Hello,

We build small site and garden machines: a tipping dumper, an orchard sprayer and a drill carrier. For all three we need one rubber-track crawler undercarriage, sold bare, that carries our body, engine and pump. We expect to take 300 a year.

The body and its load weigh 500 kg, centred 400 mm above the seats it stands on. Laden, the machine must climb 30 degrees, turn on the spot and survive kerbs and stones. It must pass a 900 mm gate and be no longer than 1,300 mm. Please keep the undercarriage under 160 kg, its mean ground pressure under 25 kPa laden, and 90 mm clear of hard ground between the tracks.

The body stands on four angle feet, 8 mm thick and 50 mm wide. Each has one M12 bolt running fore and aft, 30 mm below the seat. The bolts are 250 mm apart across the machine; along it we can set the feet anywhere from 330 to 420 mm apart. The seats may be at most 240 mm above the ground. Low down the body is 340 mm wide. Apart from its feet it stays 20 mm above the seats, and it leaves the hose connections open from above.

We supply 10 MPa and 15 L/min for each side through G1/2 fittings, with our own holding valves and relief at 13 MPa. At that flow we want 2.2 km/h. Machines are parked on the level or chocked.

They work outdoors in mud, from -20 to 60 °C. Owners must be able to tighten or change a track on site with spanners and a lever.

The maker is a general welding and machining shop. It can't form heavy plate, and it buys castings in, so patterns must stay few and simple. We are aiming at a works cost of about 2,500 dollars a set.

Regards

**Design reasoning**

**What the ground asks for**

I allow 151 kg for the undercarriage, so the laden machine weighs 651 kg, or 6.4 kN. A 30 degree slope takes 6.4 × 0.5 / 2 = 1.6 kN a track, and about 1.8 with rolling resistance. A turn on the spot is harder. With a friction of 0.8 and 936 mm between end wheels, the scrubbing moment is 0.8 × 6.4 × 0.936 / 4 = 1.2 kN m. Over a 580 mm gauge that is 2.1 kN a track, or 2.4 with rolling.

For kerbs I put 5 kN, most of the laden weight, under one idler or one road wheel. For a skid on a crest I put 2.2 kN sideways on one rim, and for a spin turn 1.2 kN across an idler.

**Track, gauge and height**

A stock track saves a mould. One 150 mm wide would press with 6.4 kN / (2 × 150 × 936 mm) = 23 kPa, which leaves little. At 200 mm it is 17 kPa. I take 200 wide, 72 pitch, 37 links.

Tipping sets the number of links. The centre of mass is 505 mm up. In a hard stop while backing down the slope, with a friction of 0.8, the load moves 0.8 × 505 = 404 mm back. With 34 links the end wheels would be 828 mm apart and the body a little behind the middle, which adds 35. That is 439 mm against a half length of 414, and the machine would go over its sprockets. Three more links put the sprockets 108 mm further behind the same frame. The half length is then 468, and the body stands 9 mm ahead of the middle, which takes off 7 and leaves 397 mm.

The 580 gauge gives 780 overall and leaves 380 between the tracks for the body.

The body could stand on a deck above the tracks, but their tops are at 316 mm and the seats may be at 240. So the crossbeams lie between the runs, with their tops at 210.

**Drive**

A fast motor with a planetary reducer would give the torque, but it adds a gearbox a side to a set that should cost 2,500 dollars. A slow orbital motor drives the sprocket directly. Eleven teeth move the track 792 mm a turn, so 2.2 km/h needs 46 rpm, and 15 L/min at that speed is 324 cm³ a turn, so a 315 cm³ motor fits, with a little left for leakage. At 10 MPa this size gives about 400 N m, or 400 / 0.126 = 3.2 kN a track against the 2.4 needed. At 13 MPa the peak is 520 N m.

Nine teeth would lower the axle to 135 mm, and the 108 mm motor would hang 81 above the ground. With eleven it hangs at 104.

The sprocket sits on the motor's 1:10 taper. The 6 mm key can't carry the peak: 520 N m at 16.6 mm is 31 kN, and the key stands less than 3 mm into the hub over its 20 mm, so its flank would see more than 500 MPa. The taper has to. A nut torque of 200 N m gives 50 kN, and with a friction of 0.12 the cone grips with about 580 N m.

**Frame**

Boxed side frames would need formed plate, which this shop can't make. I use one precision tube, 60 × 40 × 5 in S355, for two side beams and two crossbeams, sawn and welded into an H. With the whole body on one crossbeam, each foot puts 2.45 kN at 165 mm from the side beam: 405 N m, 32 MPa. The bolt holes go through the side walls at half height, where bending is least, and the tops stay whole.

Each motor hangs on a 12 mm laser-cut plate, 271 mm behind the rear crossbeam. A plain butt weld would put the reversing moment into the tube's thin rear wall. So the plate has a tenon that locates it in a milled slot, and two 30 mm ears that lead the moment into the top and bottom walls. A kerb under a sprocket, 5 kN at 271 mm, and the motor's peak torque make 1.9 kN m there. If the ears took it alone, 70 mm apart, each would carry 27 kN on 12 × 9.6 mm, or about 230 MPa. The track pulls 40 mm outboard of the plate, so two gussets, 208 mm long, brace it sideways almost up to the motor.

**Idler and tension**

In reverse the tight run goes round the idler, so its fork takes twice the pull, about 8 kN at peak. A grease cylinder would need a grease gun on site. An M20 rod with two nuts needs only spanners. It runs beside the beam, 45 mm outboard, because the fork's shank fills the beam.

The rod only pushes: its domed nose floats in a seat in the yoke. The shank takes the rest. A kerb at the idler, 260 mm ahead of the beam with the track at its longest, gives 1.3 kN m, and the rod's offset gives 8 × 45 = 360 N m the other way of the section. A 30 mm square shank in a 40 mm square tube would see 289 + 80 = 369 MPa. A 30 × 50 bar, chamfered, sees 108 + 50 = 158, or about 200 with a spin turn's side load as well, and this sets the tube's height. The beam's bore is broached after welding, to 0.6 mm of play.

The yoke is cast steel, since its arms, bridge and ribs in one piece save a jigged weldment. The idler is a single disc with a 20 mm rim in the 23 mm between the track's guide horns. It runs on the track's bare steel cores, so it is cast 42CrMo4 with a hardened rim. The sprocket is the same steel with hardened teeth. This hardening, and that of the seal sleeves, isn't in the model yet. Two 6305 bearings, 69 mm apart, carry the idler.

**Road wheels**

One pair a side straddles the horns, with 2 mm to spare on each side. They run on rubber, so ductile iron will do without hardening. The 25 mm axle passes through a block under the beam. A kerb at 36 mm from the block gives 180 N m, 117 MPa in C45. A skid is worse: 2.2 kN × 83 mm and 1.6 kN of weight × 36 mm make 240 N m, 157 MPa. Two 6205 bearings sit 30 mm apart. A skid gives 2.2 kN × 83 / 30 = 6.1 kN on one of them, before its share of the weight, against a static rating near 7.8.

All eight hub seals run on the same hardened sleeve. Each cast wheel is turned, with its bearings pressed against circlips, so the bores run straight through and need no shoulders.

**Building and servicing it**

Lug and axle block go on each beam first. The H is jigged and welded, then the motor plates and gussets. The bores are broached next, and only then are the beams capped. After painting come road wheels, rods, forks, motors and sprockets. The tracks go on last, levered over with the forks run back. The forks have 55 mm of travel for this, and the rod has 13 mm left for a stretched track.

There are no hoses or cables of ours. The ports face up. The outer one lies 19 mm under the track's inner edge, with about 68 mm above it, so a low G1/2 elbow for it is tied to each motor before delivery, to be turned forward past the inner port's fitting.

**Check against the brief**

- Payload 500 kg: met for the crossbeams' bending, 32 MPa, or about 100 at the vent hole's edge, against 355; side beams, motor plates and welds are to be tested.
- Kerbs and stones: to be tested. Shank and road axles hold by the sums above, 200 MPa against 345 and 157 against about 305, but a kerb under a sprocket in reverse goes straight into the motor's shaft. Its 5 kN must first be set against the shaft's rating, and an outboard bearing added if that is too low.
- Slope and turning: met for pull, 3.2 kN a track against 1.8 straight up the slope and 2.4 turning on the level. Turning on the slope itself would take about 3.6, more than 10 MPa gives; I must ask the buyer whether he needs it and can supply over 11. Tipping is met up to a friction of 0.8: a hard stop while backing down the slope moves the load 404 - 7 = 397 mm back, with the sprockets at 468, and one while driving down it moves the load 404 + 7 = 411 mm forward, with the idlers at 468.
- Speed: to be tested. 15 L/min gives 2.2 km/h only if the motor leaks no more than about 3 per cent; otherwise the buyer's pump must give more.
- Gate 900 mm: met, 780. Length 1,300: met, 1,252, or 1,265 with the idlers fully out.
- Mass 160 kg: estimated at 151 by adding up the groups, which leaves 9; to be weighed.
- Ground pressure: met, 17 kPa as a mean against 25. With one road wheel pair a side it peaks under the wheels.
- Clearance: met, 104 mm under the motors against 90.
- Seats: met, 210 high against 240, 372 apart along the machine (330 to 420), bolts 250 across. The motor plates' ears stand 10 mm above them, inside the 20 allowed.
- Body width 340: met, 380 between tracks.
- Ports G1/2, open from above: met for the inner port, whose centre is 17 mm inboard of the track's edge. The outer one is wholly under the track, so this is missed there, and the elbow tied to the motor is the remedy. It isn't in the model yet; its fit in the 68 mm, hose included, has to be drawn.
- Track change with spanners and a lever: to be tried on the first set.
- Mud and -20 to 60 °C: to be tested.
- Patterns: met, four (yoke, idler, road wheel, sprocket), each drafted from one plane.
- Cost: not costed; prices at 300 sets a year must be added up against the 2,500 dollars. Direct drive, stock tracks, one tube size and laser-cut plates serve it.

The weak spots are my own trades. The sprocket overhangs the motor's shaft by 52 mm from the flange; on the slope it carries about 2 kN of weight besides the pull, which must be checked against the motor's shaft rating. The tensioner has no recoil spring, so a stone caught in the track loads the fork directly. That load must be worked out before release, and a spring added if fork or rod can't take it. The road wheel bearings have little in hand in a hard skid, about 7 kN of 7.8 with the weight; a harder one would need them wider apart. There is no suspension and no brake.

design.py (build123d, millimetres) builds the pieces and their assembly, and ends with product, the parts list, where each made piece names the folder of its shop programs. Its other words: bodies: what moves as one, the first standing still; joins: how the copies of a body hold; joints: a tree, each at 0 in the pose drawn; stops: copies that meet at the end of a range; couples: gears, screws, belts and cables; rolls: how it runs on the floor; order: each copy with the way it comes from, and how far; show: about six seconds of the product at work; along: threaded on before the wire is fixed; carries: the load of its use; yearly: how many are made in a year; spec: the ratings, loads, sizes and flows of such a product; drives: what moves each axis; tools: tool points with their payload; tolerances: datums, sizes and fits that matter, by piece. Part 1 of 2:

FILE: design.py
"""Rubber-track crawler undercarriage with two orbital hydraulic motors, for a 500 kg body.

It drives toward -x, idlers first, so the left track lies at -y. Wheels and motor parts are built about z, which points outboard.
"""
import math
from functools import cache

from build123d import *


# Layout
PITCH, LINKS, TEETH = 72, 37, 11
GAUGE, MOTOR_SETBACK = 580, 52
WHEELBASE = (LINKS - TEETH) * PITCH / 2
SPROCKET_X, IDLER_X, ROAD_X = WHEELBASE / 2, -WHEELBASE / 2, -12
LEFT, RIGHT = SIDES = (-1, 1)
DRAFT = 2  # degrees, on wheels, sprockets and yokes
SLOPE = math.tan(math.radians(DRAFT))
FILLET, LEAD_IN = 4, 1

# Track: radii as it lies round the sprocket
CORD_R = TEETH * PITCH / (2 * math.pi)
RACE_R, BACK_R, LUG_R = 115, 141, 158
TRACK_W, RACE_W, BAND_W = 200, 136, 20
SEAM_W, SEAM_H = 2, 1  # the mould's parting, down the middle of the tread
SHOULDER_R, SHOULDER_W, EDGE_IN_R, EDGE_OUT_R = 122, 148, 129, 140
LUG_TOP = [(-2, 25), (11, 25), (15, 41), (30, 46), (30, 59), (13, 63), (-13, 86), (-21, 86), (-2, 59)]
LUG_FLARE, LUG_ROOT_R = [16, 9, 10, 8, 9, 8, 13.5, 7, 9], 134  # how far each side spreads down to the root
FAN_GROOVES = [(-18.3, -31.5), (-15.7, -25)]  # x of each at the lug's top and at its foot
SIPES, SIPE_W, SIPE_DEPTH = (38, 52), 1.2, 0.8  # fine grooves along the lugs' tops
BEAD_W, BEAD_H = 4, 1.5  # along each inner edge
HORN_GAP, HORN_SPAN, HORN_H, HORN_ROOT, HORN_TIP, HORN_CREST, HORN_BLEND = 23, 68, 27, 32, 16, 10, 3
POCKET_R, POCKET_MOUTH, POCKET_FLOOR = 137, (60, 25), (28, 20)
DISH_R, DISH_MOUTH, DISH_FLOOR = 118, (36, 74), (22, 58)  # the hollows from horn to horn
SADDLE_W, SADDLE_LEAN, SADDLE_ROUND, CHANNEL_R = 40, 36, 6, 117  # a core's bare middle, on which the teeth drive
CORE_SPAN, CORE_W, CORE_TIP_W, CORE_IN_R, CORE_OUT_R = 130, 18, 12, 116.5, 124.5
CORD_W, CORD_T, CORD_Y = 56, 1.6, 44
TRACK_PHASE = {LEFT: 11, RIGHT: 55}  # x of one core in the lower run
AXLE_Z = LUG_R

# Frame
TUBE_W, TUBE_H, TUBE_WALL, TUBE_R = 40, 60, 5, 6  # precision tube, EN 10305-5
BEAM_Z, BEAM_FROM, BEAM_TO = 180, -221, 199
CROSS_X, CROSS_L, VENT_D = (-195, 177), GAUGE - TUBE_W, 6
BODY_HOLE, BODY_SPAN = 13.5, 250  # ISO 273 for the body's M12 bolts, two across each crossbeam
BODY_HOLE_X = [(CROSS_L + side * BODY_SPAN) / 2 for side in SIDES]
BEAM_L = BEAM_TO - BEAM_FROM
BEAM_VENT_X = BEAM_L - 15
CAP_T, CAP_INSET = 4, 3
PLATE_T, PLATE_H, PLATE_CORNER, PLATE_ROOT_H, PLATE_NECK = 12, 116, 12, 80, 50
PLATE_L = SPROCKET_X - CROSS_X[1] - TUBE_W / 2
PLATE_Y = GAUGE / 2 - MOTOR_SETBACK
TENON_H, TENON_L, SLOT_PLAY = 24, TUBE_WALL, 0.4  # each motor plate keys into the rear crossbeam
TENON_SLOT_W, TENON_SLOT_L = PLATE_T + SLOT_PLAY, TENON_H + 10
EAR_L, EAR_TIP, EAR_GAP = 30, 3, TUBE_H + 2 * SLOT_PLAY  # each motor plate's ears straddle the crossbeam, and lead the drive's moment into its top and bottom walls
GUSSET_T, GUSSET_L, GUSSET_W, GUSSET_TOE, GUSSET_RISE = 6, 208, 76, 6, 21
LUG_T, LUG_X, LUG_EYE_R, LUG_HOLE, LUG_RISE, LUG_LAND = 15, -214, 23, 22, 24, 8
BLOCK_T, BLOCK_H, BLOCK_L, BLOCK_MITRE = TUBE_W, 45, 80, 30  # bright bar as wide as the beam: its long welds lie flush in the beam's corner rounds

# Axles, bearings and seals
SEAT_D, AXLE_FIT, HUB_FIT = 25, 0.02, 0.015  # the outer rings turn, so they are the tight ones
SLEEVE_D, SLEEVE_L, SLEEVE_BORE, SLEEVE_LEAD = 35, 11, 25.1, (0.7, 1.5)  # the lead-in's depth and length
SEAL_W = 7
SPACER_D, COLLAR_W, COLLAR_GAP = 33, 7, 3  # a spacer's collar keeps it within 1.5 of the axis until the axle is in
CLIP_T, GROOVE_W, GROOVE_DEPTH = 2, 2.15, 1.5  # DIN 472
B6205, B6305 = (52, 15, 33.6, 44), (62, 17, 37, 50)  # outside, width, the two rings' shoulders
ROAD_BORE, IDLER_BORE = B6205[0] - HUB_FIT, B6305[0] - HUB_FIT

# Road wheel: z from the middle of the track
ROAD_D, ROAD_FROM, ROAD_TO, ROAD_RIM_T, ROAD_EDGE = 172, 36, 80, 7, 1.5
ROAD_Z = AXLE_Z - RACE_R + ROAD_D / 2
ROAD_WEB_Z, ROAD_WEB_T = 56, 8
RIBS, RIB_T, RIB_TO, RIB_FILLET = 3, 9, 76, 3
ROAD_SPAN = 30  # between the ball rows: 2.5 kN across a laden rim puts 7.7 kN on a 6205, its static rating
ROAD_SEAT_FROM = BLOCK_T / 2 + SLEEVE_L
ROAD_SEAT_TO = ROAD_SEAT_FROM + ROAD_SPAN + B6205[1]
ROAD_MIDDLE, ROAD_SPACER_L = (ROAD_SEAT_FROM + ROAD_SEAT_TO) / 2, ROAD_SPAN - B6205[1]
ROAD_HUB_D, ROAD_HUB_FROM, ROAD_HUB_TO = 82, ROAD_SEAT_FROM - SEAL_W, 83
ROAD_AXLE_END, AXLE_BOLT, AXLE_PITCH, AXLE_THREAD_L, AXLE_DRILL, AXLE_DRILL_L = ROAD_SEAT_TO - 1.5, 10, 1.5, 22, 8.5, 27  # it ends short, so that its bolts clamp the rings
AXLE_BOLT_L, AXLE_BOLT_HEAD, END_WASHER = 25, (22.4, 6), (12, 33, 6)  # ISO 10642: head and key; bore, outside, thickness
AXLE_FLAT, AXLE_FLAT_L, SET_SCREW_L = 10.5, 12, 12  # the flat from the axis; its set screw has the bolts' thread
HUB_CAP_T, GASKET_T, GASKET_SEATED = 3, 1, 0.8
CAP_PCD, CAP_SCREW, CAP_HOLE, CAP_THREAD_L, CAP_DRILL, CAP_DRILL_L = 66, 5, 5.5, 11, 4.2, 15
CAP_SCREW_L, PAN_HEAD = 12, (9.5, 3.7)
ROAD_TURN = {LEFT: 80, RIGHT: 0}  # where one rib points

# Idler and its fork: x from the idler's axle
RIM_W, RIM_EDGE, IDLER_RIM_R, IDLER_WEB_T = 20, 3, 98, 12
IDLER_HUB_D, IDLER_HUB_W, IDLER_BOSS_D, IDLER_BOSS_W = 80, 100, 108, 26
IDLER_SEAT = IDLER_HUB_W / 2 - SEAL_W
IDLER_SPACER_L = 2 * (IDLER_SEAT - B6305[1])
FORK_PLAY, FORK_W = 0.3, 140  # the axle's nut draws the arms in by this play, and clamps sleeves, inner rings and tube
FORK_GAP = 2 * (IDLER_SEAT + SLEEVE_L) + FORK_PLAY
ARM_IN, ARM_OUT, ARM_H, ARM_FILLET = 56, 67, 60, 14
EYE_D, EYE_CONE, PAD_D = 68, 1.5, 44
BRIDGE_FROM, BRIDGE_TO, BRIDGE_TOP, YOKE_STOCK = 156, 178, 57, 4
WEDGE_FROM, WEDGE_TO, WEDGE_H, WEDGE_OUT, WEDGE_FLARE = 36, 150, 20, 73, 13
SHANK_W, SHANK_H, SHANK_L, SHANK_EDGE = 30, 50, 360, 3  # bright bar, h11
SLIDE_PLAY, SLIDE_R = 0.6, 1.5  # in the beam's sized bore, greased: the idler's axle stays within 0.9 of its plane
SHANK_RISE, SOCKET_L, SOCKET_PLAY, SOCKET_R = BEAM_Z - AXLE_Z, 12, 0.2, 3.5
ROD_D, ROD_PITCH, ROD_L, ROD_Y, ROD_FLATS, ROD_FLATS_L = 20, 2.5, 145, 45, 16, 10
ROD_NOSE_D, ROD_NOSE_L, ROD_DOME_R, ROD_SEAT_D, ROD_SEAT_L = 15, 12, 40, 20.5, 10  # the nose floats in its seat, so the rod only pushes
HEAD_AF, HEAD_H, AXLE_THREAD, AXLE_SHANK_L, AXLE_L, RELIEF_D, RELIEF_L = 32, 12, 20, FORK_W - 3, FORK_W + 30, 16.4, 5
M20_NUT, M20_INSERT, M20_WASHER = (30, 18), 4.8, (21, 37, 3)
ADJUSTER_X = LUG_X - M20_WASHER[2] - M20_NUT[1]
LOCK_X = LUG_X + LUG_T + M20_WASHER[2]
FORK_BACK = IDLER_X + BRIDGE_TO
ROD_TIP = FORK_BACK - ROD_SEAT_L
TRAVEL = ADJUSTER_X - FORK_BACK
BACK_OFF = 360 * TRAVEL / ROD_PITCH

# Sprocket: z from the plane of its teeth
TIP_R, TIP_ROUND, TOOTH_FILLET, TOOTH_LASH, TIP_W = 134, 8, 5, 1.5, 13  # the lash on each flank
SPROCKET_RIM_R, SPROCKET_WEB_T = 101, 12
WINDOWS, WINDOW_L, WINDOW_W, WINDOW_PCD, SPROCKET_TURN = 4, 72, 44, 136, 10  # ovals; the turn in teeth
HUB_D, HUB_FROM, HUB_TO, NUT_ROOM_D, NUT_SEAT = 72, -42, 10, 58, -5  # the room takes a socket
TAPER_D, TAPER, TAPER_L = 35, 0.1, 36  # the OMR's 35 mm taper shaft, 1:10 to ISO/R 775
KEY_W, KEY_L, KEY_TOP, KEYWAY_TO = 6, 20, 19.1, 19.4  # DIN 6885 B
CASTLE_FLATS, CASTLE_H, CASTLE_HEX, CASTLE_D, CASTLE_SLOT, PIN_D = 41, 16, 10, 30, 4.5, 4  # the motor's own nut, wider than the taper's mouth
HARD_WASHER, NUT_ROOM_R = (21, 44, 4), 1.2
PIN_Z = NUT_SEAT + HARD_WASHER[2] + CASTLE_HEX + 3

# Motor: z from its flange face, y up
PILOT_D, PILOT_L, FLANGE_PCD, FLANGE_HOLE = 82.5, 6, 106.4, 13.5  # SAE A four-bolt flange
PILOT_FIT, FLANGE_W, FLANGE_T, FLANGE_CORNER = 0.15, 104, 14, 14
MOTOR_D, BARREL_D, FLARE_FROM, FLARE_TO, HOUSING_END = 108, 80, -66, -88, -94
VALVE_PLATE_T, GEAR_W, COVER_T = 8, 54, 15
GEAR_FROM = HOUSING_END - VALVE_PLATE_T
COVER_FROM = GEAR_FROM - GEAR_W
MOTOR_END = COVER_FROM - COVER_T
PORTS = [(-65, 44, 56), (-29, 30, 56)]  # place, boss, height: both faces are level, each with a seat for a bonded seal
PORT_D, PORT_PITCH, PORT_L, PORT_NECK, PORT_SEAT_D, PORT_CAP_L = 20.955, 1.814, 14, 11, 29.2, 10  # G1/2
CHAMBERS, TIE_PCD, TIE_D, TIE_HOLE, TIE_L = 7, 86, 10, 10.5, 90
ROLLER_PCD, ROLLER_D, ORBIT, RING_BORE, OIL_GAP = 64, 18, 3, 60, 0.1  # 315 cm3 a turn
SPOOL_D, SPOOL_FROM, GALLERY_D, GALLERY_W, SLOT_W, FEED_Z, FEED_PCD, FEED_D = 45, -18, 37, 9, 5, -46, 56, 6
SPLINE_D, SPLINE_Z, CARDAN_D, CARDAN_HEAD = 26, -66, 16, 14
NEEDLE = (42, -FLANGE_T, -2)  # outside, from, to
SHAFT_SEAL_D, THRUST_D = 48, 52
O_RING = (100, 2, 2.7, 1.5)  # bore, cord, groove's width and depth
FRONT_SCREWS, FRONT_PCD, FRONT_SCREW_Z = 6, 66, -1
TIE_THREAD_L, FRONT_SCREW, FRONT_THREAD_L = 14, (6, 25, 10, 5), 14
MOUNTING_BOLT, M12_HEAD, M12_NUT, M12_WASHER = (12, 50), (18, 7.5), (18, 10.8, 4.1), (13, 24, 2.5)

# Ratings, all estimates: 10 MPa gives 400 N m and 3.2 kN a track, 13 MPa the peak, and 15 L/min 2.2 km/h. Laden, a 30 degree slope takes 1.8 kN a track.
# Tightening in N m: castle nut 200 (the taper then grips with 580), mounting bolts 110, axle nut 120, axle bolts 45, set screws 30, lock nut 150, cap screws 3
RATED_NM, PEAK_NM, SPROCKET_SPEED, OIL_BAR, PAYLOAD_KG = 400, 520, 278, 100, 500
IDLER_N, KERB_N = 8000, 5000  # the track's pull round an idler in reverse; a kerb under an idler or one road wheel
STEER_N, SKID_N = 1200, 2200  # across an idler in a spin turn; across one road wheel that skids on a crest


def outline(points, plane=Plane.XZ):
    """A face through (u, v) or (u, v, radius) corners."""
    with BuildSketch() as sketch:
        Polygon(*[p[:2] for p in points], align=None)
        for u, v, radius in [p for p in points if len(p) == 3]:
            fillet(sketch.vertices().sort_by_distance((u, v))[0], radius)
    face = sketch.face()
    return plane * (face if face.normal_at().Z > 0 else -face)


def both_ways(half):
    """A profile of (r, z) corners from its upper half."""
    return half + [(r, -z, *rest) for r, z, *rest in reversed(half) if z]


def flared(points, spreads):
    """The polygon whose sides lie that far outside those of an anticlockwise one."""
    sides = []
    for (x0, y0), (x1, y1), spread in zip(points, points[1:] + points[:1], spreads):
        length = math.hypot(x1 - x0, y1 - y0)
        a, b = (y1 - y0) / length, (x0 - x1) / length
        sides.append((a, b, a * x0 + b * y0 + spread))
    return [((c * e - b * f) / (a * e - b * d), (a * f - c * d) / (a * e - b * d)) for (a, b, c), (d, e, f) in zip(sides[-1:] + sides, sides)]


def ring(bore, outside, start, end):
    with BuildPart() as part:
        revolve(outline([(bore / 2, start), (outside / 2, start), (outside / 2, end), (bore / 2, end)]), Axis.Z)
    return part.part


def hexagon(flats, start, end):
    """A bolt's head or a nut's body, with its corners turned off."""
    corner = flats / math.sqrt(3)
    bevel = (corner - flats / 2) * math.tan(math.radians(30))
    with BuildPart() as part:
        with BuildSketch(Plane.XY.offset(start)):
            RegularPolygon(corner, 6)
        extrude(amount=end - start)
        revolve(outline([(0, start), (flats / 2 - 0.05, start), (corner + 0.05, start + bevel), (corner + 0.05, end - bevel), (flats / 2 - 0.05, end), (0, end)]), Axis.Z, mode=Mode.INTERSECT)
    return part.part


def shank(d, length):
    """A screw's thread, down from z = 0."""
    with BuildPart() as part:
        revolve(outline([(0, 0), (d / 2, 0), (d / 2, 0.6 - length), (d / 2 - 0.6, -length), (0, -length)]), Axis.Z)
    return part.part


def bevelled(width, height, edge, plane):
    """A rectangle with its corners cut off."""
    with BuildSketch() as sketch:
        Rectangle(width, height)
        chamfer(sketch.vertices(), edge)
    return plane * sketch.face()


def bore_circle(pcd, count, first=0):
    return [(pcd / 2 * math.cos(a), pcd / 2 * math.sin(a)) for a in (math.radians(first + 360 * k / count) for k in range(count))]


FLANGE_HOLES = bore_circle(FLANGE_PCD, 4, 45)
CAP_HOLES = bore_circle(CAP_PCD, RIBS)
TIE_HOLES = bore_circle(TIE_PCD, CHAMBERS, -90)
FEED_HOLES = bore_circle(FEED_PCD, CHAMBERS, -90)
ROLLER_PLACES = bore_circle(ROLLER_PCD, CHAMBERS, 90)
FRONT_HOLES = bore_circle(FRONT_PCD, FRONT_SCREWS)


# ---------------------------------------------------------------- frame

def beam(length, vent_x):
    """Rectangular hollow section along x from 0."""
    with BuildPart() as part:
        with BuildSketch(Plane.YZ):
            RectangleRounded(TUBE_W, TUBE_H, TUBE_R)
            RectangleRounded(TUBE_W - 2 * TUBE_WALL, TUBE_H - 2 * TUBE_WALL, TUBE_R - TUBE_WALL, mode=Mode.SUBTRACT)
        extrude(amount=length)
        with Locations((vent_x, 0, -TUBE_H / 2)):
            Cylinder(VENT_D / 2, 3 * TUBE_WALL, mode=Mode.SUBTRACT)  # vent and drain
    return part.part


def make_side_beam():
    with BuildPart() as part:
        add(beam(BEAM_L, BEAM_VENT_X))
        with BuildSketch(Plane.YZ):
            RectangleRounded(SHANK_W + SLIDE_PLAY, SHANK_H + SLIDE_PLAY, SLIDE_R)
        extrude(amount=BEAM_L, mode=Mode.SUBTRACT)
    return part.part


def make_crossbeam():
    """The body's feet stand on its top, and are bolted through both side walls at half height."""
    with BuildPart() as part:
        add(beam(CROSS_L, CROSS_L / 2))
        with Locations(*[Plane((x, side * TUBE_W / 2, 0), z_dir=(0, side, 0)) for x in BODY_HOLE_X for side in SIDES]):
            CounterSinkHole(BODY_HOLE / 2, (BODY_HOLE + LEAD_IN) / 2, counter_sink_angle=90)
    return part.part


TENON_X = [CROSS_L / 2 + side * (PLATE_Y + PLATE_T / 2) for side in SIDES]


def make_rear_crossbeam():
    with BuildPart() as part:
        add(make_crossbeam())
        with BuildSketch(Plane.XZ.offset(TUBE_W / 2)), Locations(*[(x, 0) for x in TENON_X]):
            SlotOverall(TENON_SLOT_L, TENON_SLOT_W, rotation=90)
        extrude(amount=-TUBE_WALL, mode=Mode.SUBTRACT)
    return part.part


def make_beam_cap():
    with BuildPart() as part:
        with BuildSketch():
            RectangleRounded(TUBE_W - 2 * CAP_INSET, TUBE_H - 2 * CAP_INSET, TUBE_R - CAP_INSET)
        extrude(amount=CAP_T)
    return part.part


def make_motor_plate():
    half, rise, root, tip = PLATE_H / 2, BEAM_Z - AXLE_Z, PLATE_ROOT_H / 2, -PLATE_L - EAR_L
    ear = [(tip + 2 * EAR_TIP, root), (tip, root - EAR_TIP), (tip, EAR_GAP / 2 + LEAD_IN), (tip + LEAD_IN, EAR_GAP / 2), (-PLATE_L, EAR_GAP / 2, TUBE_R - 1)]
    with BuildPart() as part:
        extrude(outline([(half, -half, PLATE_CORNER), (half, half, PLATE_CORNER), (-half, half), (-PLATE_L, rise + root),
                         *[(x, rise + y, *rest) for x, y, *rest in both_ways(ear)],
                         (PLATE_NECK - PLATE_L, rise - root, 2 * PLATE_CORNER), (-half, -half, PLATE_CORNER)], Plane.XY), PLATE_T)
        tenon = [(-PLATE_L, TENON_H / 2), (LEAD_IN - PLATE_L - TENON_L, TENON_H / 2), (-PLATE_L - TENON_L, TENON_H / 2 - LEAD_IN)]
        extrude(outline([(x, rise + y) for x, y in both_ways(tenon)], Plane.XY), PLATE_T)
        Hole((PILOT_D + PILOT_FIT) / 2)  # SAE A pilot
        chamfer([e for e in part.edges().filter_by(GeomType.CIRCLE) if e.radius > PILOT_D / 2], LEAD_IN / 2)
        with Locations(*FLANGE_HOLES):
            Hole(FLANGE_HOLE / 2)
    return part.part


def make_gusset():
    with BuildPart() as part:
        extrude(outline([(GUSSET_TOE, 0), (GUSSET_L, 0), (GUSSET_L, GUSSET_TOE), (GUSSET_TOE, GUSSET_W), (0, GUSSET_W), (0, GUSSET_TOE)], Plane.XY), GUSSET_T)
    return part.part


def make_tension_lug():
    """About the rod, x outboard: it bears on the beam's side and reaches under it."""
    side, under, top = TUBE_W / 2 - ROD_Y, BEAM_Z - TUBE_H / 2 - AXLE_Z, BEAM_Z + LUG_RISE - AXLE_Z
    with BuildPart() as part:
        extrude(outline([(LUG_EYE_R, -LUG_EYE_R, LUG_EYE_R - 3), (LUG_EYE_R, LUG_EYE_R / 2, LUG_EYE_R - 3), (side + LUG_LAND, top), (side, top), (side, under, TUBE_R - 1),
                         (-ROD_Y, under), (-ROD_Y, under - LUG_LAND), (side, -LUG_EYE_R, LUG_LAND)], Plane.XY), LUG_T)
        Hole(LUG_HOLE / 2)
    return part.part


BLOCK_DROP = BEAM_Z - TUBE_H / 2 - ROAD_Z  # from the beam's underside to the axle


def make_axle_block():
    lean = BLOCK_H / 2 * math.tan(math.radians(BLOCK_MITRE))
    with BuildPart() as part:
        extrude(outline([(BLOCK_L / 2 + lean, BLOCK_DROP), (-BLOCK_L / 2 - lean, BLOCK_DROP), (lean - BLOCK_L / 2, BLOCK_DROP - BLOCK_H), (BLOCK_L / 2 - lean, BLOCK_DROP - BLOCK_H)], Plane.XY), BLOCK_T / 2, both=True)
        Hole(SEAT_D / 2)
        chamfer(part.edges().filter_by(GeomType.CIRCLE), LEAD_IN / 2)
        with Locations(Plane.XZ.offset(BLOCK_H - BLOCK_DROP)):
            Hole(AXLE_BOLT / 2, BLOCK_H - BLOCK_DROP)  # for the set screw
    return part.part


# ---------------------------------------------------------------- road wheels

def road_wheel_casting():
    """Rim, web, hub and ribs, drafted from the middle of the web."""
    rim, hub, web_in, web_out = ROAD_D / 2, ROAD_HUB_D / 2, ROAD_WEB_Z - ROAD_WEB_T / 2, ROAD_WEB_Z + ROAD_WEB_T / 2
    inside, root = rim - ROAD_RIM_T, hub + SLOPE * (ROAD_HUB_TO - ROAD_WEB_Z)
    with BuildPart() as part:
        revolve(outline([(0, ROAD_HUB_FROM), (root - SLOPE * (web_in - ROAD_HUB_FROM), ROAD_HUB_FROM), (root, web_in, FILLET),
                         (inside - SLOPE * (web_in - ROAD_FROM), web_in, FILLET), (inside, ROAD_FROM, 2), (rim - ROAD_EDGE, ROAD_FROM), (rim, ROAD_FROM + ROAD_EDGE),
                         (rim, ROAD_TO - ROAD_EDGE), (rim - ROAD_EDGE, ROAD_TO), (inside, ROAD_TO, 2), (inside - SLOPE * (ROAD_TO - web_out), web_out, FILLET),
                         (root, web_out, FILLET), (hub, ROAD_HUB_TO), (0, ROAD_HUB_TO)]), Axis.Z)
        flank = [(RIB_T, ROAD_WEB_Z), (RIB_T, web_out), (RIB_T / 2 + SLOPE * (RIB_TO - web_out), web_out, RIB_FILLET), (RIB_T / 2, RIB_TO, 2)]
        rib = outline(flank + [(-y, *rest) for y, *rest in reversed(flank)], Plane.YZ.offset(hub - 3))
        for k in range(RIBS):
            extrude(rib.rotate(Axis.Z, 360 * k / RIBS), inside - hub + 5)
        fillet([e for e in part.edges() if web_out + 0.5 < e.center().Z < RIB_TO + 0.5 and hub < math.hypot(e.center().X, e.center().Y) < hub + RIB_FILLET and e.length < RIB_TO - web_out], RIB_FILLET)
    return part.part


def hub_bore(bore, start, end, middle, spacer_l):
    """One seat for seals and bearings, with a groove inside each bearing for the circlip that it is pressed to."""
    with BuildPart() as part:
        revolve(outline([(0, start), (bore / 2 + LEAD_IN, start), (bore / 2, start + LEAD_IN), (bore / 2, end - LEAD_IN), (bore / 2 + LEAD_IN, end), (0, end)]), Axis.Z)
        add([ring(0, bore + 2 * GROOVE_DEPTH, z, z + GROOVE_W) for z in grooves(middle, spacer_l)])
    return part.part


def grooves(middle, spacer_l):
    """Where each of a hub's two circlip grooves begins."""
    return [middle - spacer_l / 2, middle + spacer_l / 2 - GROOVE_W]


def spacer(length, collar_d):
    """It keeps two inner rings apart."""
    bore, end = SLEEVE_BORE / 2, length / 2
    with BuildPart() as part:
        revolve(outline(both_ways([(bore, end - LEAD_IN), (bore + LEAD_IN, end), (SPACER_D / 2, end), (SPACER_D / 2, COLLAR_W / 2),
                                   (collar_d / 2 - LEAD_IN, COLLAR_W / 2), (collar_d / 2, COLLAR_W / 2 - LEAD_IN)])), Axis.Z)
    return part.part


def make_road_wheel():
    with BuildPart() as part:
        add(road_wheel_casting())
        add(hub_bore(ROAD_BORE, ROAD_HUB_FROM, ROAD_HUB_TO, ROAD_MIDDLE, ROAD_SPACER_L), mode=Mode.SUBTRACT)  # seal 35 x 52, two 6205, circlips
        with Locations(*[(x, y, ROAD_HUB_TO) for x, y in CAP_HOLES]):
            Hole(CAP_SCREW / 2, CAP_THREAD_L)
            Hole(CAP_DRILL / 2, CAP_DRILL_L)
    return part.part


def make_road_spacer():
    return spacer(ROAD_SPACER_L, B6205[0] - COLLAR_GAP)


def make_road_axle():
    """The set screw on its flat holds it in the block while the end bolts are tightened."""
    seat, end = (SEAT_D - AXLE_FIT) / 2, ROAD_AXLE_END
    with BuildPart() as part:
        revolve(outline(both_ways([(0, end), (seat - LEAD_IN, end), (seat, end - LEAD_IN)])), Axis.Z)
        with Locations(Plane.XY.offset(end), Plane.YX.offset(end)):
            Hole(AXLE_BOLT / 2, AXLE_THREAD_L)
            Hole(AXLE_DRILL / 2, AXLE_DRILL_L)
        with Locations((0, -AXLE_FLAT, 0)):
            Box(SEAT_D, SEAT_D, AXLE_FLAT_L, align=(Align.CENTER, Align.MAX, Align.CENTER), mode=Mode.SUBTRACT)
    return part.part


def make_seal_sleeve():
    bore, land, edge, end = SLEEVE_BORE / 2, SLEEVE_D / 2, LEAD_IN / 2, SLEEVE_L / 2
    with BuildPart() as part:
        revolve(outline(both_ways([(bore, end - edge), (bore + edge, end), (land - SLEEVE_LEAD[0], end), (land, end - SLEEVE_LEAD[1])])), Axis.Z)
    return part.part


def make_end_washer():
    bore, outside, thickness = END_WASHER
    with BuildPart() as part:
        add(washer(bore, outside, thickness))
        with Locations((0, 0, thickness)):
            CounterSinkHole(bore / 2, AXLE_BOLT_HEAD[0] / 2, counter_sink_angle=90)
    return part.part


def hub_disc(thickness, bore=0):
    with BuildPart() as part:
        with BuildSketch():
            Circle(ROAD_HUB_D / 2)
            if bore:
                Circle(bore / 2, mode=Mode.SUBTRACT)
            with Locations(*CAP_HOLES):
                Circle(CAP_HOLE / 2, mode=Mode.SUBTRACT)
        extrude(amount=thickness)
    return part.part


def make_hub_cap():
    return hub_disc(HUB_CAP_T)


def make_cap_gasket():
    return hub_disc(GASKET_T, B6205[0])


# ---------------------------------------------------------------- idler and fork

def idler_casting():
    hub, boss = IDLER_HUB_D / 2, IDLER_BOSS_D / 2
    with BuildPart() as part:
        revolve(outline(both_ways([(0, IDLER_HUB_W / 2), (hub, IDLER_HUB_W / 2), (hub + SLOPE * (IDLER_HUB_W - IDLER_BOSS_W) / 2, IDLER_BOSS_W / 2, FILLET),
                                   (boss, IDLER_BOSS_W / 2, FILLET), (boss + FILLET, IDLER_WEB_T / 2, FILLET), (IDLER_RIM_R - FILLET, IDLER_WEB_T / 2, FILLET),
                                   (IDLER_RIM_R, RIM_W / 2, FILLET), (RACE_R - RIM_EDGE, RIM_W / 2), (RACE_R, RIM_W / 2 - RIM_EDGE)])), Axis.Z)
    return part.part


def make_idler():
    with BuildPart() as part:
        add(idler_casting())
        add(hub_bore(IDLER_BORE, -IDLER_HUB_W / 2, IDLER_HUB_W / 2, 0, IDLER_SPACER_L), mode=Mode.SUBTRACT)  # seals 35 x 62, two 6305, circlips
    return part.part


def make_bearing_tube():
    return spacer(IDLER_SPACER_L, B6305[0] - COLLAR_GAP)


def make_idler_axle():
    """A fitted bolt, down from under its head."""
    seat, major = (SEAT_D - AXLE_FIT) / 2, AXLE_THREAD / 2
    with BuildPart() as part:
        with BuildSketch():
            RegularPolygon(HEAD_AF / 2, 6, major_radius=False)
        extrude(amount=HEAD_H)
        revolve(outline([(0, 0), (HEAD_AF / 2 + 4, 0), (HEAD_AF / 2 + 4, HEAD_H - 3), (HEAD_AF / 2 - 1, HEAD_H), (0, HEAD_H)]), Axis.Z, mode=Mode.INTERSECT)
        revolve(outline([(0, 0), (seat, 0), (seat, LEAD_IN - AXLE_SHANK_L), (seat - LEAD_IN, -AXLE_SHANK_L), (RELIEF_D / 2, -AXLE_SHANK_L), (RELIEF_D / 2, -AXLE_SHANK_L - RELIEF_L),
                         (major, -AXLE_SHANK_L - RELIEF_L), (major, 2 - AXLE_L), (major - 2, -AXLE_L), (0, -AXLE_L)]), Axis.Z)
    return part.part


def yoke_casting():
    """Two ribbed arms and their bridge, drafted from the plane of the axle."""
    eye, arm = EYE_D / 2, ARM_H / 2
    with BuildPart() as part:
        plan = outline(both_ways([(BRIDGE_TO + YOKE_STOCK, ARM_OUT), (0, ARM_OUT), (0, ARM_IN), (BRIDGE_FROM, ARM_IN, ARM_FILLET)]), Plane.XY)
        extrude(plan, BRIDGE_TOP, taper=DRAFT)
        extrude(plan, eye, dir=(0, 0, -1), taper=DRAFT)
        extrude(outline([(-1, arm), (BRIDGE_FROM - 2, arm, 2 * FILLET), (BRIDGE_FROM + 3, BRIDGE_TOP, 2), (BRIDGE_TO + 2 * YOKE_STOCK, BRIDGE_TOP), (BRIDGE_TO + 2 * YOKE_STOCK, -arm), (-1, -arm)]), FORK_W, both=True, mode=Mode.INTERSECT)
        for side in SIDES:
            revolve(outline([(r, side * y) for r, y in [(0, FORK_GAP / 2), (PAD_D / 2, FORK_GAP / 2), (eye, FORK_GAP / 2 + EYE_CONE), (eye, FORK_W / 2 - EYE_CONE), (PAD_D / 2, FORK_W / 2), (0, FORK_W / 2)]], Plane.XY), Axis.Y)
            wedge = [(WEDGE_FROM - 4, 2, ARM_OUT + 0.5), (WEDGE_TO, WEDGE_H / 2, WEDGE_OUT), (BRIDGE_FROM + 6, WEDGE_H / 2, ARM_OUT - 2)]
            loft([outline([(side * y, z) for y, z in both_ways([(ARM_OUT - 5, high + WEDGE_FLARE), (out - high * SLOPE * 2, high), (out, 0)])], Plane.YZ.offset(x)) for x, high, out in wedge], ruled=True)
    return part.part


def make_idler_yoke():
    with BuildPart() as part:
        add(yoke_casting())
        split(bisect_by=Plane.YZ.offset(BRIDGE_TO), keep=Keep.BOTTOM)
        with Locations(Plane.XZ.offset(FORK_W / 2), Plane.ZX.offset(FORK_W / 2)):
            CounterSinkHole(SEAT_D / 2, (SEAT_D + LEAD_IN) / 2, counter_sink_angle=90)
        with BuildSketch(Plane.YZ.offset(BRIDGE_TO)), Locations((0, SHANK_RISE)):
            RectangleRounded(SHANK_W + SOCKET_PLAY, SHANK_H + SOCKET_PLAY, SOCKET_R)
        extrude(amount=-SOCKET_L, mode=Mode.SUBTRACT)
        with Locations(*[Plane.YZ.offset(BRIDGE_TO).shift_origin((BRIDGE_TO, side * ROD_Y, 0)) for side in SIDES]):
            Hole(ROD_SEAT_D / 2, ROD_SEAT_L)  # the rod's seat, for either hand
    return part.part


def make_fork_shank():
    """Along x, about its middle. Every edge is chamfered, to clear the bore's corners and to lead it in."""
    with BuildPart() as part:
        extrude(bevelled(SHANK_W, SHANK_H, SHANK_EDGE, Plane.YZ), SHANK_L / 2, both=True)
        extrude(bevelled(SHANK_L, SHANK_W, SHANK_EDGE, Plane.XY), SHANK_H, both=True, mode=Mode.INTERSECT)
        extrude(bevelled(SHANK_L, SHANK_H, SHANK_EDGE, Plane.XZ), SHANK_W, both=True, mode=Mode.INTERSECT)
    return part.part


ROD_DOME_H = ROD_DOME_R - math.sqrt(ROD_DOME_R ** 2 - ROD_NOSE_D ** 2 / 4)


def make_tension_rod():
    """Up from the tip of its domed nose."""
    nose, major = ROD_NOSE_D / 2, ROD_D / 2
    with BuildPart() as part:
        with BuildSketch(Plane.XZ):
            with BuildLine():
                RadiusArc((0, 0), (nose, ROD_DOME_H), -ROD_DOME_R)
                Polyline((nose, ROD_DOME_H), (nose, ROD_NOSE_L), (major, ROD_NOSE_L), (major, ROD_L - 2), (major - 2, ROD_L), (0, ROD_L), (0, 0))
            make_face()
        revolve(axis=Axis.Z)
        with Locations(*[(side * (ROD_FLATS + ROD_D) / 2, 0, ROD_L) for side in SIDES]):
            Box(ROD_D, ROD_D, 2 * ROD_FLATS_L, mode=Mode.SUBTRACT)
    return part.part


# ---------------------------------------------------------------- sprocket

def tooth_outline():
    """Each gullet cradles a core: its root carries the saddle, and its flanks lie along the saddle's."""
    half = math.pi / TEETH
    lean = math.radians(SADDLE_LEAN) - half
    corner_r = CORE_OUT_R * math.cos(half) + SADDLE_W / 2 * math.sin(half)
    corner_w = CORE_OUT_R * math.sin(half) - SADDLE_W / 2 * math.cos(half) - TOOTH_LASH / math.cos(lean)
    foot, tip = [(r, corner_w + (corner_r - r) * math.tan(lean)) for r in (RACE_R - 6, TIP_R)]
    with BuildSketch() as sketch:
        Circle(RACE_R)
        with PolarLocations(0, TEETH):
            add(outline(both_ways([foot, (*tip, TIP_ROUND)]), Plane.XY))
        fillet([v for v in sketch.vertices() if abs(math.hypot(v.X, v.Y) - RACE_R) < 0.01 and abs(v.Y) > 0.01], TOOTH_FILLET)
    return sketch.face()


def sprocket_casting():
    hub, web = HUB_D / 2, SPROCKET_WEB_T / 2
    root = hub - SLOPE * (HUB_FROM + web)
    with BuildPart() as window:
        for z in (-RIM_W, 0, RIM_W):
            with BuildSketch(Plane.XY.offset(z)):
                Ellipse(WINDOW_W / 2 + abs(z) * SLOPE, WINDOW_L / 2 + abs(z) * SLOPE)
        loft(ruled=True)
    with BuildPart() as part:
        teeth = tooth_outline()
        extrude(teeth, RIM_W / 2, taper=DRAFT)
        extrude(teeth, RIM_W / 2, dir=(0, 0, -1), taper=DRAFT)
        revolve(outline(both_ways([(0, web), (SPROCKET_RIM_R - FILLET, web, FILLET), (SPROCKET_RIM_R, RIM_W / 2 - 0.2, FILLET), (RACE_R + 1, RIM_W / 2 - 0.2), (TIP_R + 1, TIP_W / 2)])), Axis.Z, mode=Mode.INTERSECT)
        revolve(outline([(0, HUB_FROM), (hub, HUB_FROM), (root, -web, FILLET), (root + 2 * FILLET, -web), (root + 2 * FILLET, web), (root, web, 2), (hub, HUB_TO), (0, HUB_TO)]), Axis.Z)
        with PolarLocations(WINDOW_PCD / 2, WINDOWS, 45):
            add(window.part, mode=Mode.SUBTRACT)
    return part.part


def taper_r(z):
    return (TAPER_D - TAPER * (z - HUB_FROM)) / 2


def make_sprocket():
    with BuildPart() as part:
        add(sprocket_casting())
        revolve(outline([(0, HUB_FROM), (taper_r(HUB_FROM) + LEAD_IN / 2, HUB_FROM), (taper_r(HUB_FROM + LEAD_IN / 2), HUB_FROM + LEAD_IN / 2), (taper_r(NUT_SEAT), NUT_SEAT),
                         (NUT_ROOM_D / 2, NUT_SEAT, NUT_ROOM_R), (NUT_ROOM_D / 2, HUB_TO), (0, HUB_TO)]), Axis.Z, mode=Mode.SUBTRACT)
        with Locations((0, 0, HUB_FROM)):
            Box(KEYWAY_TO, KEY_W, HUB_TO - HUB_FROM, align=(Align.MIN, Align.CENTER, Align.MIN), mode=Mode.SUBTRACT)
    return part.part


# ---------------------------------------------------------------- track, bought as one

def on_loop(run):
    """The place that far along the cords from the middle of the lower run: x along the track, z away from the wheels, 0 on their axles' line."""
    wrap = math.pi * CORD_R
    laps, run = divmod(run + WHEELBASE / 2, WHEELBASE + wrap)
    turn = math.degrees(max(run - WHEELBASE, 0) / CORD_R)
    return Rot(0, 180 * laps, 0) * Pos(min(run, WHEELBASE) - WHEELBASE / 2, 0, 0) * Rot(0, 180 - turn, 0)


def core_places(side, ahead=0):
    return [on_loop(TRACK_PHASE[side] + (k + ahead) * PITCH) for k in range(LINKS)]


def endless(points):
    """A section of (y, radius) corners, carried round the loop."""
    with BuildPart() as part:
        section = outline(points, Plane.YZ.offset(IDLER_X))
        for turn, x in ((0, IDLER_X), (180, SPROCKET_X)):
            extrude(section.rotate(Axis.Y, turn), WHEELBASE)
            revolve(section.rotate(Axis.Y, turn), Axis((x, 0, 0), (0, -1, 0)), 180)
    return part.part


@cache
def tread_lugs(bent):
    """A pair, alike when turned end for end. Round a wheel their tops bend with the track."""
    with BuildPart() as part:
        loft([outline(flared(LUG_TOP, LUG_FLARE), Plane.XY.offset(LUG_ROOT_R)), outline(LUG_TOP, Plane.XY.offset(LUG_R))], ruled=True)
        for top, foot in FAN_GROOVES:
            ends = [(foot, TRACK_W / 2 - 5, 2, BACK_R + 1.5), (top, LUG_TOP[6][1] - 0.3, 0.9, LUG_R + 0.5)]
            loft([outline([(x - w, y + 1), (x, y - w), (x + w, y + 1)], Plane.XY.offset(z)) for x, y, w, z in ends], ruled=True, mode=Mode.SUBTRACT)
        with Locations(*[(0, y, LUG_R) for y in SIPES]):
            Box(PITCH, SIPE_W, 2 * SIPE_DEPTH, mode=Mode.SUBTRACT)
        if bent:
            Cylinder(LUG_R - 0.1, 2 * TRACK_W, rotation=(90, 0, 0), mode=Mode.INTERSECT)
    lug = part.part.mirror(Plane.XZ)
    return [lug, lug.rotate(Axis.Z, 180)]


@cache
def track_core():
    """A forged bar with its saddle and the two guide horns."""
    with BuildPart() as part:
        wing = [(-CORE_SPAN / 2, CORE_TIP_W, CORE_IN_R + 4), (-HORN_SPAN / 2, CORE_W, CORE_IN_R), (HORN_SPAN / 2, CORE_W, CORE_IN_R), (CORE_SPAN / 2, CORE_TIP_W, CORE_IN_R + 4)]
        loft([outline([(-w / 2, low), (w / 2, low), (w / 2, CORE_OUT_R), (-w / 2, CORE_OUT_R)], Plane.XZ.offset(y)) for y, w, low in wing], ruled=True)
        foot = SADDLE_W / 2 - (CORE_OUT_R - RACE_R) * math.tan(math.radians(SADDLE_LEAN))
        extrude(outline([(-SADDLE_W / 2, CORE_OUT_R), (-foot, RACE_R, SADDLE_ROUND), (foot, RACE_R, SADDLE_ROUND), (SADDLE_W / 2, CORE_OUT_R)]), HORN_GAP / 2 + HORN_BLEND, both=True)
        for_horn = [(HORN_ROOT + 2 * HORN_BLEND, HORN_GAP / 2, HORN_SPAN / 2 + HORN_BLEND, CORE_IN_R + 1), (HORN_ROOT - HORN_BLEND, HORN_GAP / 2 + 0.4, HORN_SPAN / 2 - 2, RACE_R - HORN_BLEND),
                    (HORN_TIP, HORN_GAP / 2 + 2.5, HORN_GAP / 2 + 2.5 + HORN_CREST, RACE_R - HORN_H)]
        for side in SIDES:
            loft([outline([(-long / 2, side * a, 3), (long / 2, side * a, 3), (long / 2, side * b, 3), (-long / 2, side * b, 3)], Plane.XY.offset(z)) for long, a, b, z in for_horn], ruled=True)
    return part.part


@cache
def cord_band():
    return endless([(y * CORD_W / 2, CORD_R + z * CORD_T / 2) for y, z in [(-1, -1), (1, -1), (1, 1), (-1, 1)]])


def hollow(mouth, floor, floor_r):
    """Sunk into the track from its inner side."""
    with BuildPart() as part:
        for size, z in [(mouth, RACE_R - 4), (floor, floor_r)]:
            with BuildSketch(Plane.XY.offset(z)):
                RectangleRounded(*size, 5)
        loft(ruled=True)
    return part.part


def make_track(side):
    channel, edge = HORN_GAP / 2 + 0.5, TRACK_W / 2
    half = [(channel, CHANNEL_R), (channel, RACE_R), (RACE_W / 2, RACE_R, 5), (SHOULDER_W / 2, SHOULDER_R, 5), (edge - BEAD_W - BEAD_H, EDGE_IN_R - BEAD_H), (edge - BEAD_W, EDGE_IN_R - 2 * BEAD_H),
            (edge, EDGE_IN_R - BEAD_H), (edge, EDGE_OUT_R), (BAND_W / 2, BACK_R), (SEAM_W / 2, BACK_R), (SEAM_W / 4, BACK_R + SEAM_H)]
    pocket = hollow(POCKET_MOUTH, POCKET_FLOOR, POCKET_R) + hollow(DISH_MOUTH, DISH_FLOOR, DISH_R)
    steel = [place * track_core() for place in core_places(side)] + [Pos(0, y * CORD_Y, 0) * cord_band() for y in SIDES]
    with BuildPart() as rubber:
        add(endless(half + [(-y, *rest) for y, *rest in reversed(half)]))
        add([place * lug for place in core_places(side, 0.5) for lug in tread_lugs(abs(place.position.X) > SPROCKET_X - 0.01)], clean=False)
        add([place * pocket for place in core_places(side, 0.5)] + steel, clean=False, mode=Mode.SUBTRACT)
    return Part([solid for shape in (rubber.part, *steel) for solid in shape.solids()])


# ---------------------------------------------------------------- orbital motor, bought as one

def o_ring_groove(z, way):
    middle = O_RING[0] + O_RING[1]
    return ring(middle - O_RING[2], middle + O_RING[2], *sorted((z, z + way * O_RING[3])))


def make_motor_flange():
    with BuildPart() as part:
        with BuildSketch():
            RectangleRounded(FLANGE_W, FLANGE_W, FLANGE_CORNER)
        extrude(amount=-FLANGE_T)
        revolve(outline([(0, 0), (PILOT_D / 2, 0), (PILOT_D / 2, PILOT_L - LEAD_IN), (PILOT_D / 2 - LEAD_IN, PILOT_L), (0, PILOT_L)]), Axis.Z)
        Hole(NEEDLE[0] / 2)
        with Locations((0, 0, PILOT_L)):
            Hole(SHAFT_SEAL_D / 2, SEAL_W)
            with Locations(*FRONT_HOLES):
                CounterBoreHole(3.3, 5.5, PILOT_L - FRONT_SCREW_Z)
        with Locations(*FLANGE_HOLES):
            Hole(FLANGE_HOLE / 2)
    return part.part


def make_motor_housing():
    barrel, body = BARREL_D / 2, MOTOR_D / 2
    with BuildPart() as part:
        revolve(outline([(0, -FLANGE_T), (barrel, -FLANGE_T), (barrel, FLARE_FROM + 2, 10), (body, FLARE_TO + 10, 18), (body, HOUSING_END + 0.5), (body - 0.5, HOUSING_END), (0, HOUSING_END)]), Axis.Z)
        for z, boss, high in PORTS:
            with BuildPart(Plane.ZX.shift_origin((0, 0, z))):
                Cylinder(boss / 2 - 0.2, high, align=(Align.CENTER, Align.CENTER, Align.MIN))
                fillet(edges().sort_by(Axis.Y)[-1], min(2, (boss - PORT_SEAT_D) / 2))
        Hole(SPOOL_D / 2 + OIL_GAP / 2)
        add(ring(0, THRUST_D, SPOOL_FROM - LEAD_IN / 2, -FLANGE_T), mode=Mode.SUBTRACT)
        add(o_ring_groove(HOUSING_END, 1), mode=Mode.SUBTRACT)
        for z, boss, high in PORTS:
            with Locations(Plane.ZX.offset(high).shift_origin((0, high, z))):
                Hole(PORT_D / 2, PORT_L)
                Hole(PORT_NECK / 2, high)
        with Locations(Plane.YX.offset(-HOUSING_END)):
            with Locations(*[(y, x) for x, y in TIE_HOLES]):
                Hole(TIE_D / 2, TIE_THREAD_L)
            with Locations(*[(y, x) for x, y in FEED_HOLES]):
                Hole(FEED_D / 2, FEED_Z - HOUSING_END + FEED_D / 2)
        for x, y in FEED_HOLES:
            with Locations(Plane((x, y, FEED_Z), z_dir=(x, y, 0))):
                Hole(FEED_D / 2 - 0.5, FEED_D + 2)
        with Locations(*[(x, y, -FLANGE_T) for x, y in FRONT_HOLES]):
            Hole(FRONT_SCREW[0] / 2, FRONT_THREAD_L)
    return part.part


def stack_plate(start, thickness):
    """One of the discs that the tie bolts clamp to the housing."""
    with BuildPart() as part:
        add(ring(0, MOTOR_D, start - thickness, start))
        chamfer(part.edges().filter_by(GeomType.CIRCLE), 0.5)
        with Locations(*[(x, y, start) for x, y in TIE_HOLES]):
            Hole(TIE_HOLE / 2)
    return part.part


def make_valve_plate():
    with BuildPart() as part:
        add(stack_plate(HOUSING_END, VALVE_PLATE_T))
        with Locations((0, 0, HOUSING_END)):
            Hole(SPLINE_D / 2)
            with Locations(*FEED_HOLES):
                Hole(FEED_D / 2)
    return part.part


def make_gear_ring():
    with BuildPart() as part:
        add(stack_plate(GEAR_FROM, GEAR_W))
        with Locations((0, 0, GEAR_FROM)):
            Hole(RING_BORE / 2)
            with Locations(*ROLLER_PLACES):
                Hole(ROLLER_D / 2)
        add([o_ring_groove(GEAR_FROM, -1), o_ring_groove(COVER_FROM, 1)], mode=Mode.SUBTRACT)
    return part.part


def make_end_cover():
    return stack_plate(COVER_FROM, COVER_T)


def make_roller():
    return ring(0, ROLLER_D, COVER_FROM, GEAR_FROM)


def make_star():
    """Six lobes on the trochoid that keeps to all seven rollers; its middle lies ORBIT above the shaft's."""
    points = []
    for t in [2 * math.pi * k / 144 for k in range(144)]:
        x, y = ROLLER_PCD / 2 * math.cos(t) - ORBIT * math.cos(CHAMBERS * t), ROLLER_PCD / 2 * math.sin(t) - ORBIT * math.sin(CHAMBERS * t)
        nx, ny = ROLLER_PCD / 2 * math.cos(t) - CHAMBERS * ORBIT * math.cos(CHAMBERS * t), ROLLER_PCD / 2 * math.sin(t) - CHAMBERS * ORBIT * math.sin(CHAMBERS * t)
        back = (ROLLER_D / 2 + OIL_GAP) / math.hypot(nx, ny)
        points.append((back * ny - y, x - back * nx))
    with BuildPart() as part:
        with BuildSketch(Plane.XY.offset(COVER_FROM + OIL_GAP / 2)):
            with BuildLine():
                Spline(*points, periodic=True)
            make_face()
            Circle(SPLINE_D / 2, mode=Mode.SUBTRACT)
        extrude(amount=GEAR_W - OIL_GAP)
    return part.part


CARDAN_L = math.hypot(SPLINE_Z - GEAR_FROM + GEAR_W / 2, ORBIT)


def make_cardan_shaft():
    with BuildPart() as part:
        crown = math.degrees(math.asin(CARDAN_HEAD / SPLINE_D))
        with Locations((0, 0, 0), (0, 0, -CARDAN_L)):
            Sphere((SPLINE_D - OIL_GAP) / 2, -crown, crown)
        add(ring(0, CARDAN_D, -CARDAN_L, 0))
    return part.part

def make_motor_shaft():
    """Spool, journal, keyed taper and thread."""
    spool, cone, tip = SPOOL_D / 2, MOTOR_SETBACK + HUB_FROM, MOTOR_SETBACK + PIN_Z + 4
    small = (TAPER_D - TAPER * (TAPER_L - 1)) / 2
    with BuildPart() as part:
        revolve(outline([(0, SPLINE_Z + CARDAN_HEAD), (SPLINE_D / 2, SPLINE_Z + CARDAN_HEAD), (SPLINE_D / 2, HOUSING_END + OIL_GAP), (spool, HOUSING_END + OIL_GAP), (spool, SPOOL_FROM),
                         (TAPER_D / 2, SPOOL_FROM), (TAPER_D / 2, cone), (small, cone + TAPER_L - 1), (AXLE_THREAD / 2, cone + TAPER_L - 1), (AXLE_THREAD / 2, tip - 1), (AXLE_THREAD / 2 - 1, tip), (0, tip)]), Axis.Z)
        for k, (z, _, _) in enumerate(PORTS):
            add(ring(GALLERY_D, SPOOL_D + 1, z - GALLERY_W / 2, z + GALLERY_W / 2), mode=Mode.SUBTRACT)
            reach = FEED_Z - z + math.copysign(FEED_D / 2, FEED_Z - z)
            with Locations((0, 0, z + reach / 2)), PolarLocations(spool, CHAMBERS - 1, 15 + 30 * k):
                Box(SPOOL_D - GALLERY_D - 1, SLOT_W, abs(reach), mode=Mode.SUBTRACT)
        with BuildSketch(Plane.YZ.offset(KEY_TOP - KEY_W)), Locations((0, cone + TAPER_L / 2)):
            SlotCenterToCenter(KEY_L, KEY_W, rotation=90)
        extrude(amount=KEY_W, mode=Mode.SUBTRACT)
        with Locations(Plane.YZ.shift_origin((0, 0, MOTOR_SETBACK + PIN_Z))):
            Hole(PIN_D / 2)
    return part.part


def make_port_cap():
    with BuildPart() as part:
        revolve(outline([(0, -PORT_CAP_L), (PORT_D / 2, -PORT_CAP_L), (PORT_D / 2, 0), (13.5, 0), (13.5, 3, 1), (11, 3), (11, 1.5), (0, 1.5)]), Axis.Z)
        with Locations((0, 0, 2)):
            Box(22.4, 3, 2)
    return part.part


def make_tie_bolt():
    with BuildPart() as part:
        add([shank(TIE_D, TIE_L), ring(0, 17, 0, 1.5), hexagon(13, 1.5, 8)])
    return part.part


def make_o_ring():
    with BuildPart() as part:
        Torus((O_RING[0] + O_RING[1]) / 2, O_RING[1] / 2)
    return part.part


# ---------------------------------------------------------------- standard parts

def hex_bolt(d, length, flats, high):
    with BuildPart() as part:
        add([shank(d, length), hexagon(flats, 0, high)])
    return part.part


def cap_screw(d, length, head, key):
    with BuildPart() as part:
        add([shank(d, length), ring(0, head, 0, d)])
        with BuildSketch(Plane.XY.offset(d)):
            RegularPolygon(key / 2, 6, major_radius=False)
        extrude(amount=-d / 2, mode=Mode.SUBTRACT)
    return part.part


def socket_screw(d, length, head, key):
    """Countersunk, or a set screw if its head is no wider than its thread; down from its top face."""
    with BuildPart() as part:
        add(shank(d, length))
        if head > d:
            revolve(outline([(0, 0), (head / 2, 0), (0, -head / 2)]), Axis.Z)
        with BuildSketch():
            RegularPolygon(key / 2, 6, major_radius=False)
        extrude(amount=-0.4 * d, mode=Mode.SUBTRACT)
    return part.part


def pan_screw(d, length, head, high):
    with BuildPart() as part:
        add(shank(d, length))
        revolve(outline([(0, 0), (head / 2, 0), (head / 2, high, 2), (0, high)]), Axis.Z)
        with Locations((0, 0, high)):
            for turn in (0, 90):
                Box(d, 1, high, rotation=(0, 0, turn), mode=Mode.SUBTRACT)
    return part.part


def nut(d, flats, high, collar=0):
    with BuildPart() as part:
        add(hexagon(flats, 0, high))
        if collar:
            revolve(outline([(0, high), (0.47 * flats, high), (0.4 * flats, high + collar), (0, high + collar)]), Axis.Z)
        Hole(d / 2)
    return part.part


def washer(bore, outside, thickness):
    return ring(bore, outside, 0, thickness)


def make_castle_nut():
    with BuildPart() as part:
        add([hexagon(CASTLE_FLATS, 0, CASTLE_HEX), ring(0, CASTLE_D, CASTLE_HEX, CASTLE_H)])
        Hole(AXLE_THREAD / 2)
        with Locations((0, 0, CASTLE_H)):
            for turn in (0, 60, 120):
                Box(2 * CASTLE_D, CASTLE_SLOT, 2 * (CASTLE_H - CASTLE_HEX), rotation=(0, 0, turn), mode=Mode.SUBTRACT)
    return part.part


def make_split_pin():
    """Along x, its legs opened against the nut."""
    wire, out = PIN_D - 0.3, CASTLE_D / 2
    with BuildPart() as part:
        Cylinder(wire / 2, CASTLE_D + 3, rotation=(0, 90, 0))
        with Locations((-out - 4, 0, 0)):
            Torus(2.7, 1.3)
        extrude(outline(both_ways([(out + 0.2, 2), (out - 0.8, 7), (out + 0.8, 7.4), (out + 2, 1.5)]), Plane.XY), 1.4, both=True)
    return part.part


def make_key():
    with BuildPart() as part:
        with BuildSketch(Plane.YZ.offset(KEY_TOP - KEY_W)):
            Rectangle(KEY_W, KEY_L)
        extrude(amount=KEY_W)
    return part.part


def inner_ring(bearing):
    with BuildPart() as part:
        add(ring(SEAT_D, bearing[2], 0, bearing[1]))
        chamfer(part.edges().filter_by(GeomType.CIRCLE).group_by(SortBy.RADIUS)[0], LEAD_IN / 2)
    return part.part


def outer_ring(bearing):
    """With its balls and seals."""
    outside, width, inner, shoulder = bearing
    with BuildPart() as part:
        revolve(outline([(inner / 2 + 0.05, 0.3), (shoulder / 2, 0.3), (shoulder / 2, 0), (outside / 2, 0, 1), (outside / 2, width, 1), (shoulder / 2, width), (shoulder / 2, width - 0.3), (inner / 2 + 0.05, width - 0.3)]), Axis.Z)
    return part.part


def circlip(bore):
    groove = (bore - HUB_FIT) / 2 + GROOVE_DEPTH
    with BuildPart() as part:
        with BuildSketch():
            Circle(groove)
            with Locations((1, 0)):
                Circle(groove - 4, mode=Mode.SUBTRACT)
            with Locations((groove - 5.5, 0)):
                RectangleRounded(6.5, 22, 2.5)
            with Locations((groove, 0)):
                Rectangle(20, 11, mode=Mode.SUBTRACT)
            with Locations((groove - 5.5, 8), (groove - 5.5, -8)):
                Circle(1.25, mode=Mode.SUBTRACT)
        extrude(amount=CLIP_T)
    return part.part


def lip_seal(shaft, outside):
    """DIN 3760 form AS, its dust lip at z = 0."""
    r, case = shaft / 2, outside / 2
    with BuildPart() as part:
        revolve(outline([(r, 0), (case, 0), (case, SEAL_W), (case - 1.5, SEAL_W), (case - 1.5, 1.8), (r + 2.5, 1.8), (r + 2.5, 6), (r + 0.8, 6), (r - 0.2, 4.8), (r + 1, 2), (r, 0.6)]), Axis.Z)
    return part.part


# ---------------------------------------------------------------- places

def across(x, y, z, way):
    """A frame whose z runs along y that way, with its own y up."""
    return Plane((x, y, z), x_dir=(-way, 0, 0), z_dir=(0, way, 0)).location


def along(x, side):
    """A frame on the tension rod, z toward the sprocket."""
    return Plane((x, side * (GAUGE / 2 + ROD_Y), AXLE_Z), x_dir=(0, 0, 1), z_dir=(1, 0, 0)).location


def up(z):
    return Pos(0, 0, z)


OVER = Rot(180, 0, 0)
HALVES = [(side, way) for side in SIDES for way in (side, -side)]  # each track's outer half, then its inner
ROADS = [across(ROAD_X, side * GAUGE / 2, ROAD_Z, way) * Rot(0, 0, ROAD_TURN[side] if way < 0 else 180 - ROAD_TURN[side]) for side, way in HALVES]
BLOCKS = [across(ROAD_X, side * GAUGE / 2, ROAD_Z, side) for side in SIDES]
IDLERS = [across(IDLER_X, side * GAUGE / 2, AXLE_Z, way) for side, way in HALVES]
MOTORS = [across(SPROCKET_X, side * (GAUGE / 2 - MOTOR_SETBACK), AXLE_Z, side) for side in SIDES]
SHAFTS = [motor * Rot(0, 0, -90 + side * math.degrees(((SPROCKET_X - TRACK_PHASE[side] - PITCH / 2) % PITCH + SPROCKET_TURN * PITCH) / CORD_R)) for motor, side in zip(MOTORS, SIDES)]
SPROCKETS = [shaft * up(MOTOR_SETBACK) for shaft in SHAFTS]
TRACKS = [Pos(0, side * GAUGE / 2, AXLE_Z) for side in SIDES]

if __name__ == "__main__":
    side_beam, crossbeam, beam_cap, motor_plate, gusset = make_side_beam(), make_crossbeam(), make_beam_cap(), make_motor_plate(), make_gusset()
    tension_lug, axle_block, road_wheel, road_axle, seal_sleeve = make_tension_lug(), make_axle_block(), make_road_wheel(), make_road_axle(), make_seal_sleeve()
    hub_cap, cap_gasket, idler, bearing_tube, idler_axle = make_hub_cap(), make_cap_gasket(), make_idler(), make_bearing_tube(), make_idler_axle()
    idler_yoke, fork_shank, tension_rod, sprocket = make_idler_yoke(), make_fork_shank(), make_tension_rod(), make_sprocket()
    rear_crossbeam, road_spacer, end_washer = make_rear_crossbeam(), make_road_spacer(), make_end_washer()
    motor_flange, motor_housing, valve_plate, gear_ring, end_cover = make_motor_flange(), make_motor_housing(), make_valve_plate(), make_gear_ring(), make_end_cover()
    roller, star, cardan_shaft, motor_shaft, port_cap, tie_bolt, o_ring = make_roller(), make_star(), make_cardan_shaft(), make_motor_shaft(), make_port_cap(), make_tie_bolt(), make_o_ring()
    needle_bearing, thrust_bearing = ring(TAPER_D + OIL_GAP / 2, *NEEDLE), ring(TAPER_D + OIL_GAP, THRUST_D, SPOOL_FROM + OIL_GAP / 2, -FLANGE_T)
    shaft_seal, front_screw = lip_seal(TAPER_D, SHAFT_SEAL_D), cap_screw(*FRONT_SCREW)
    key, hard_washer, castle_nut, split_pin = make_key(), washer(*HARD_WASHER), make_castle_nut(), make_split_pin()
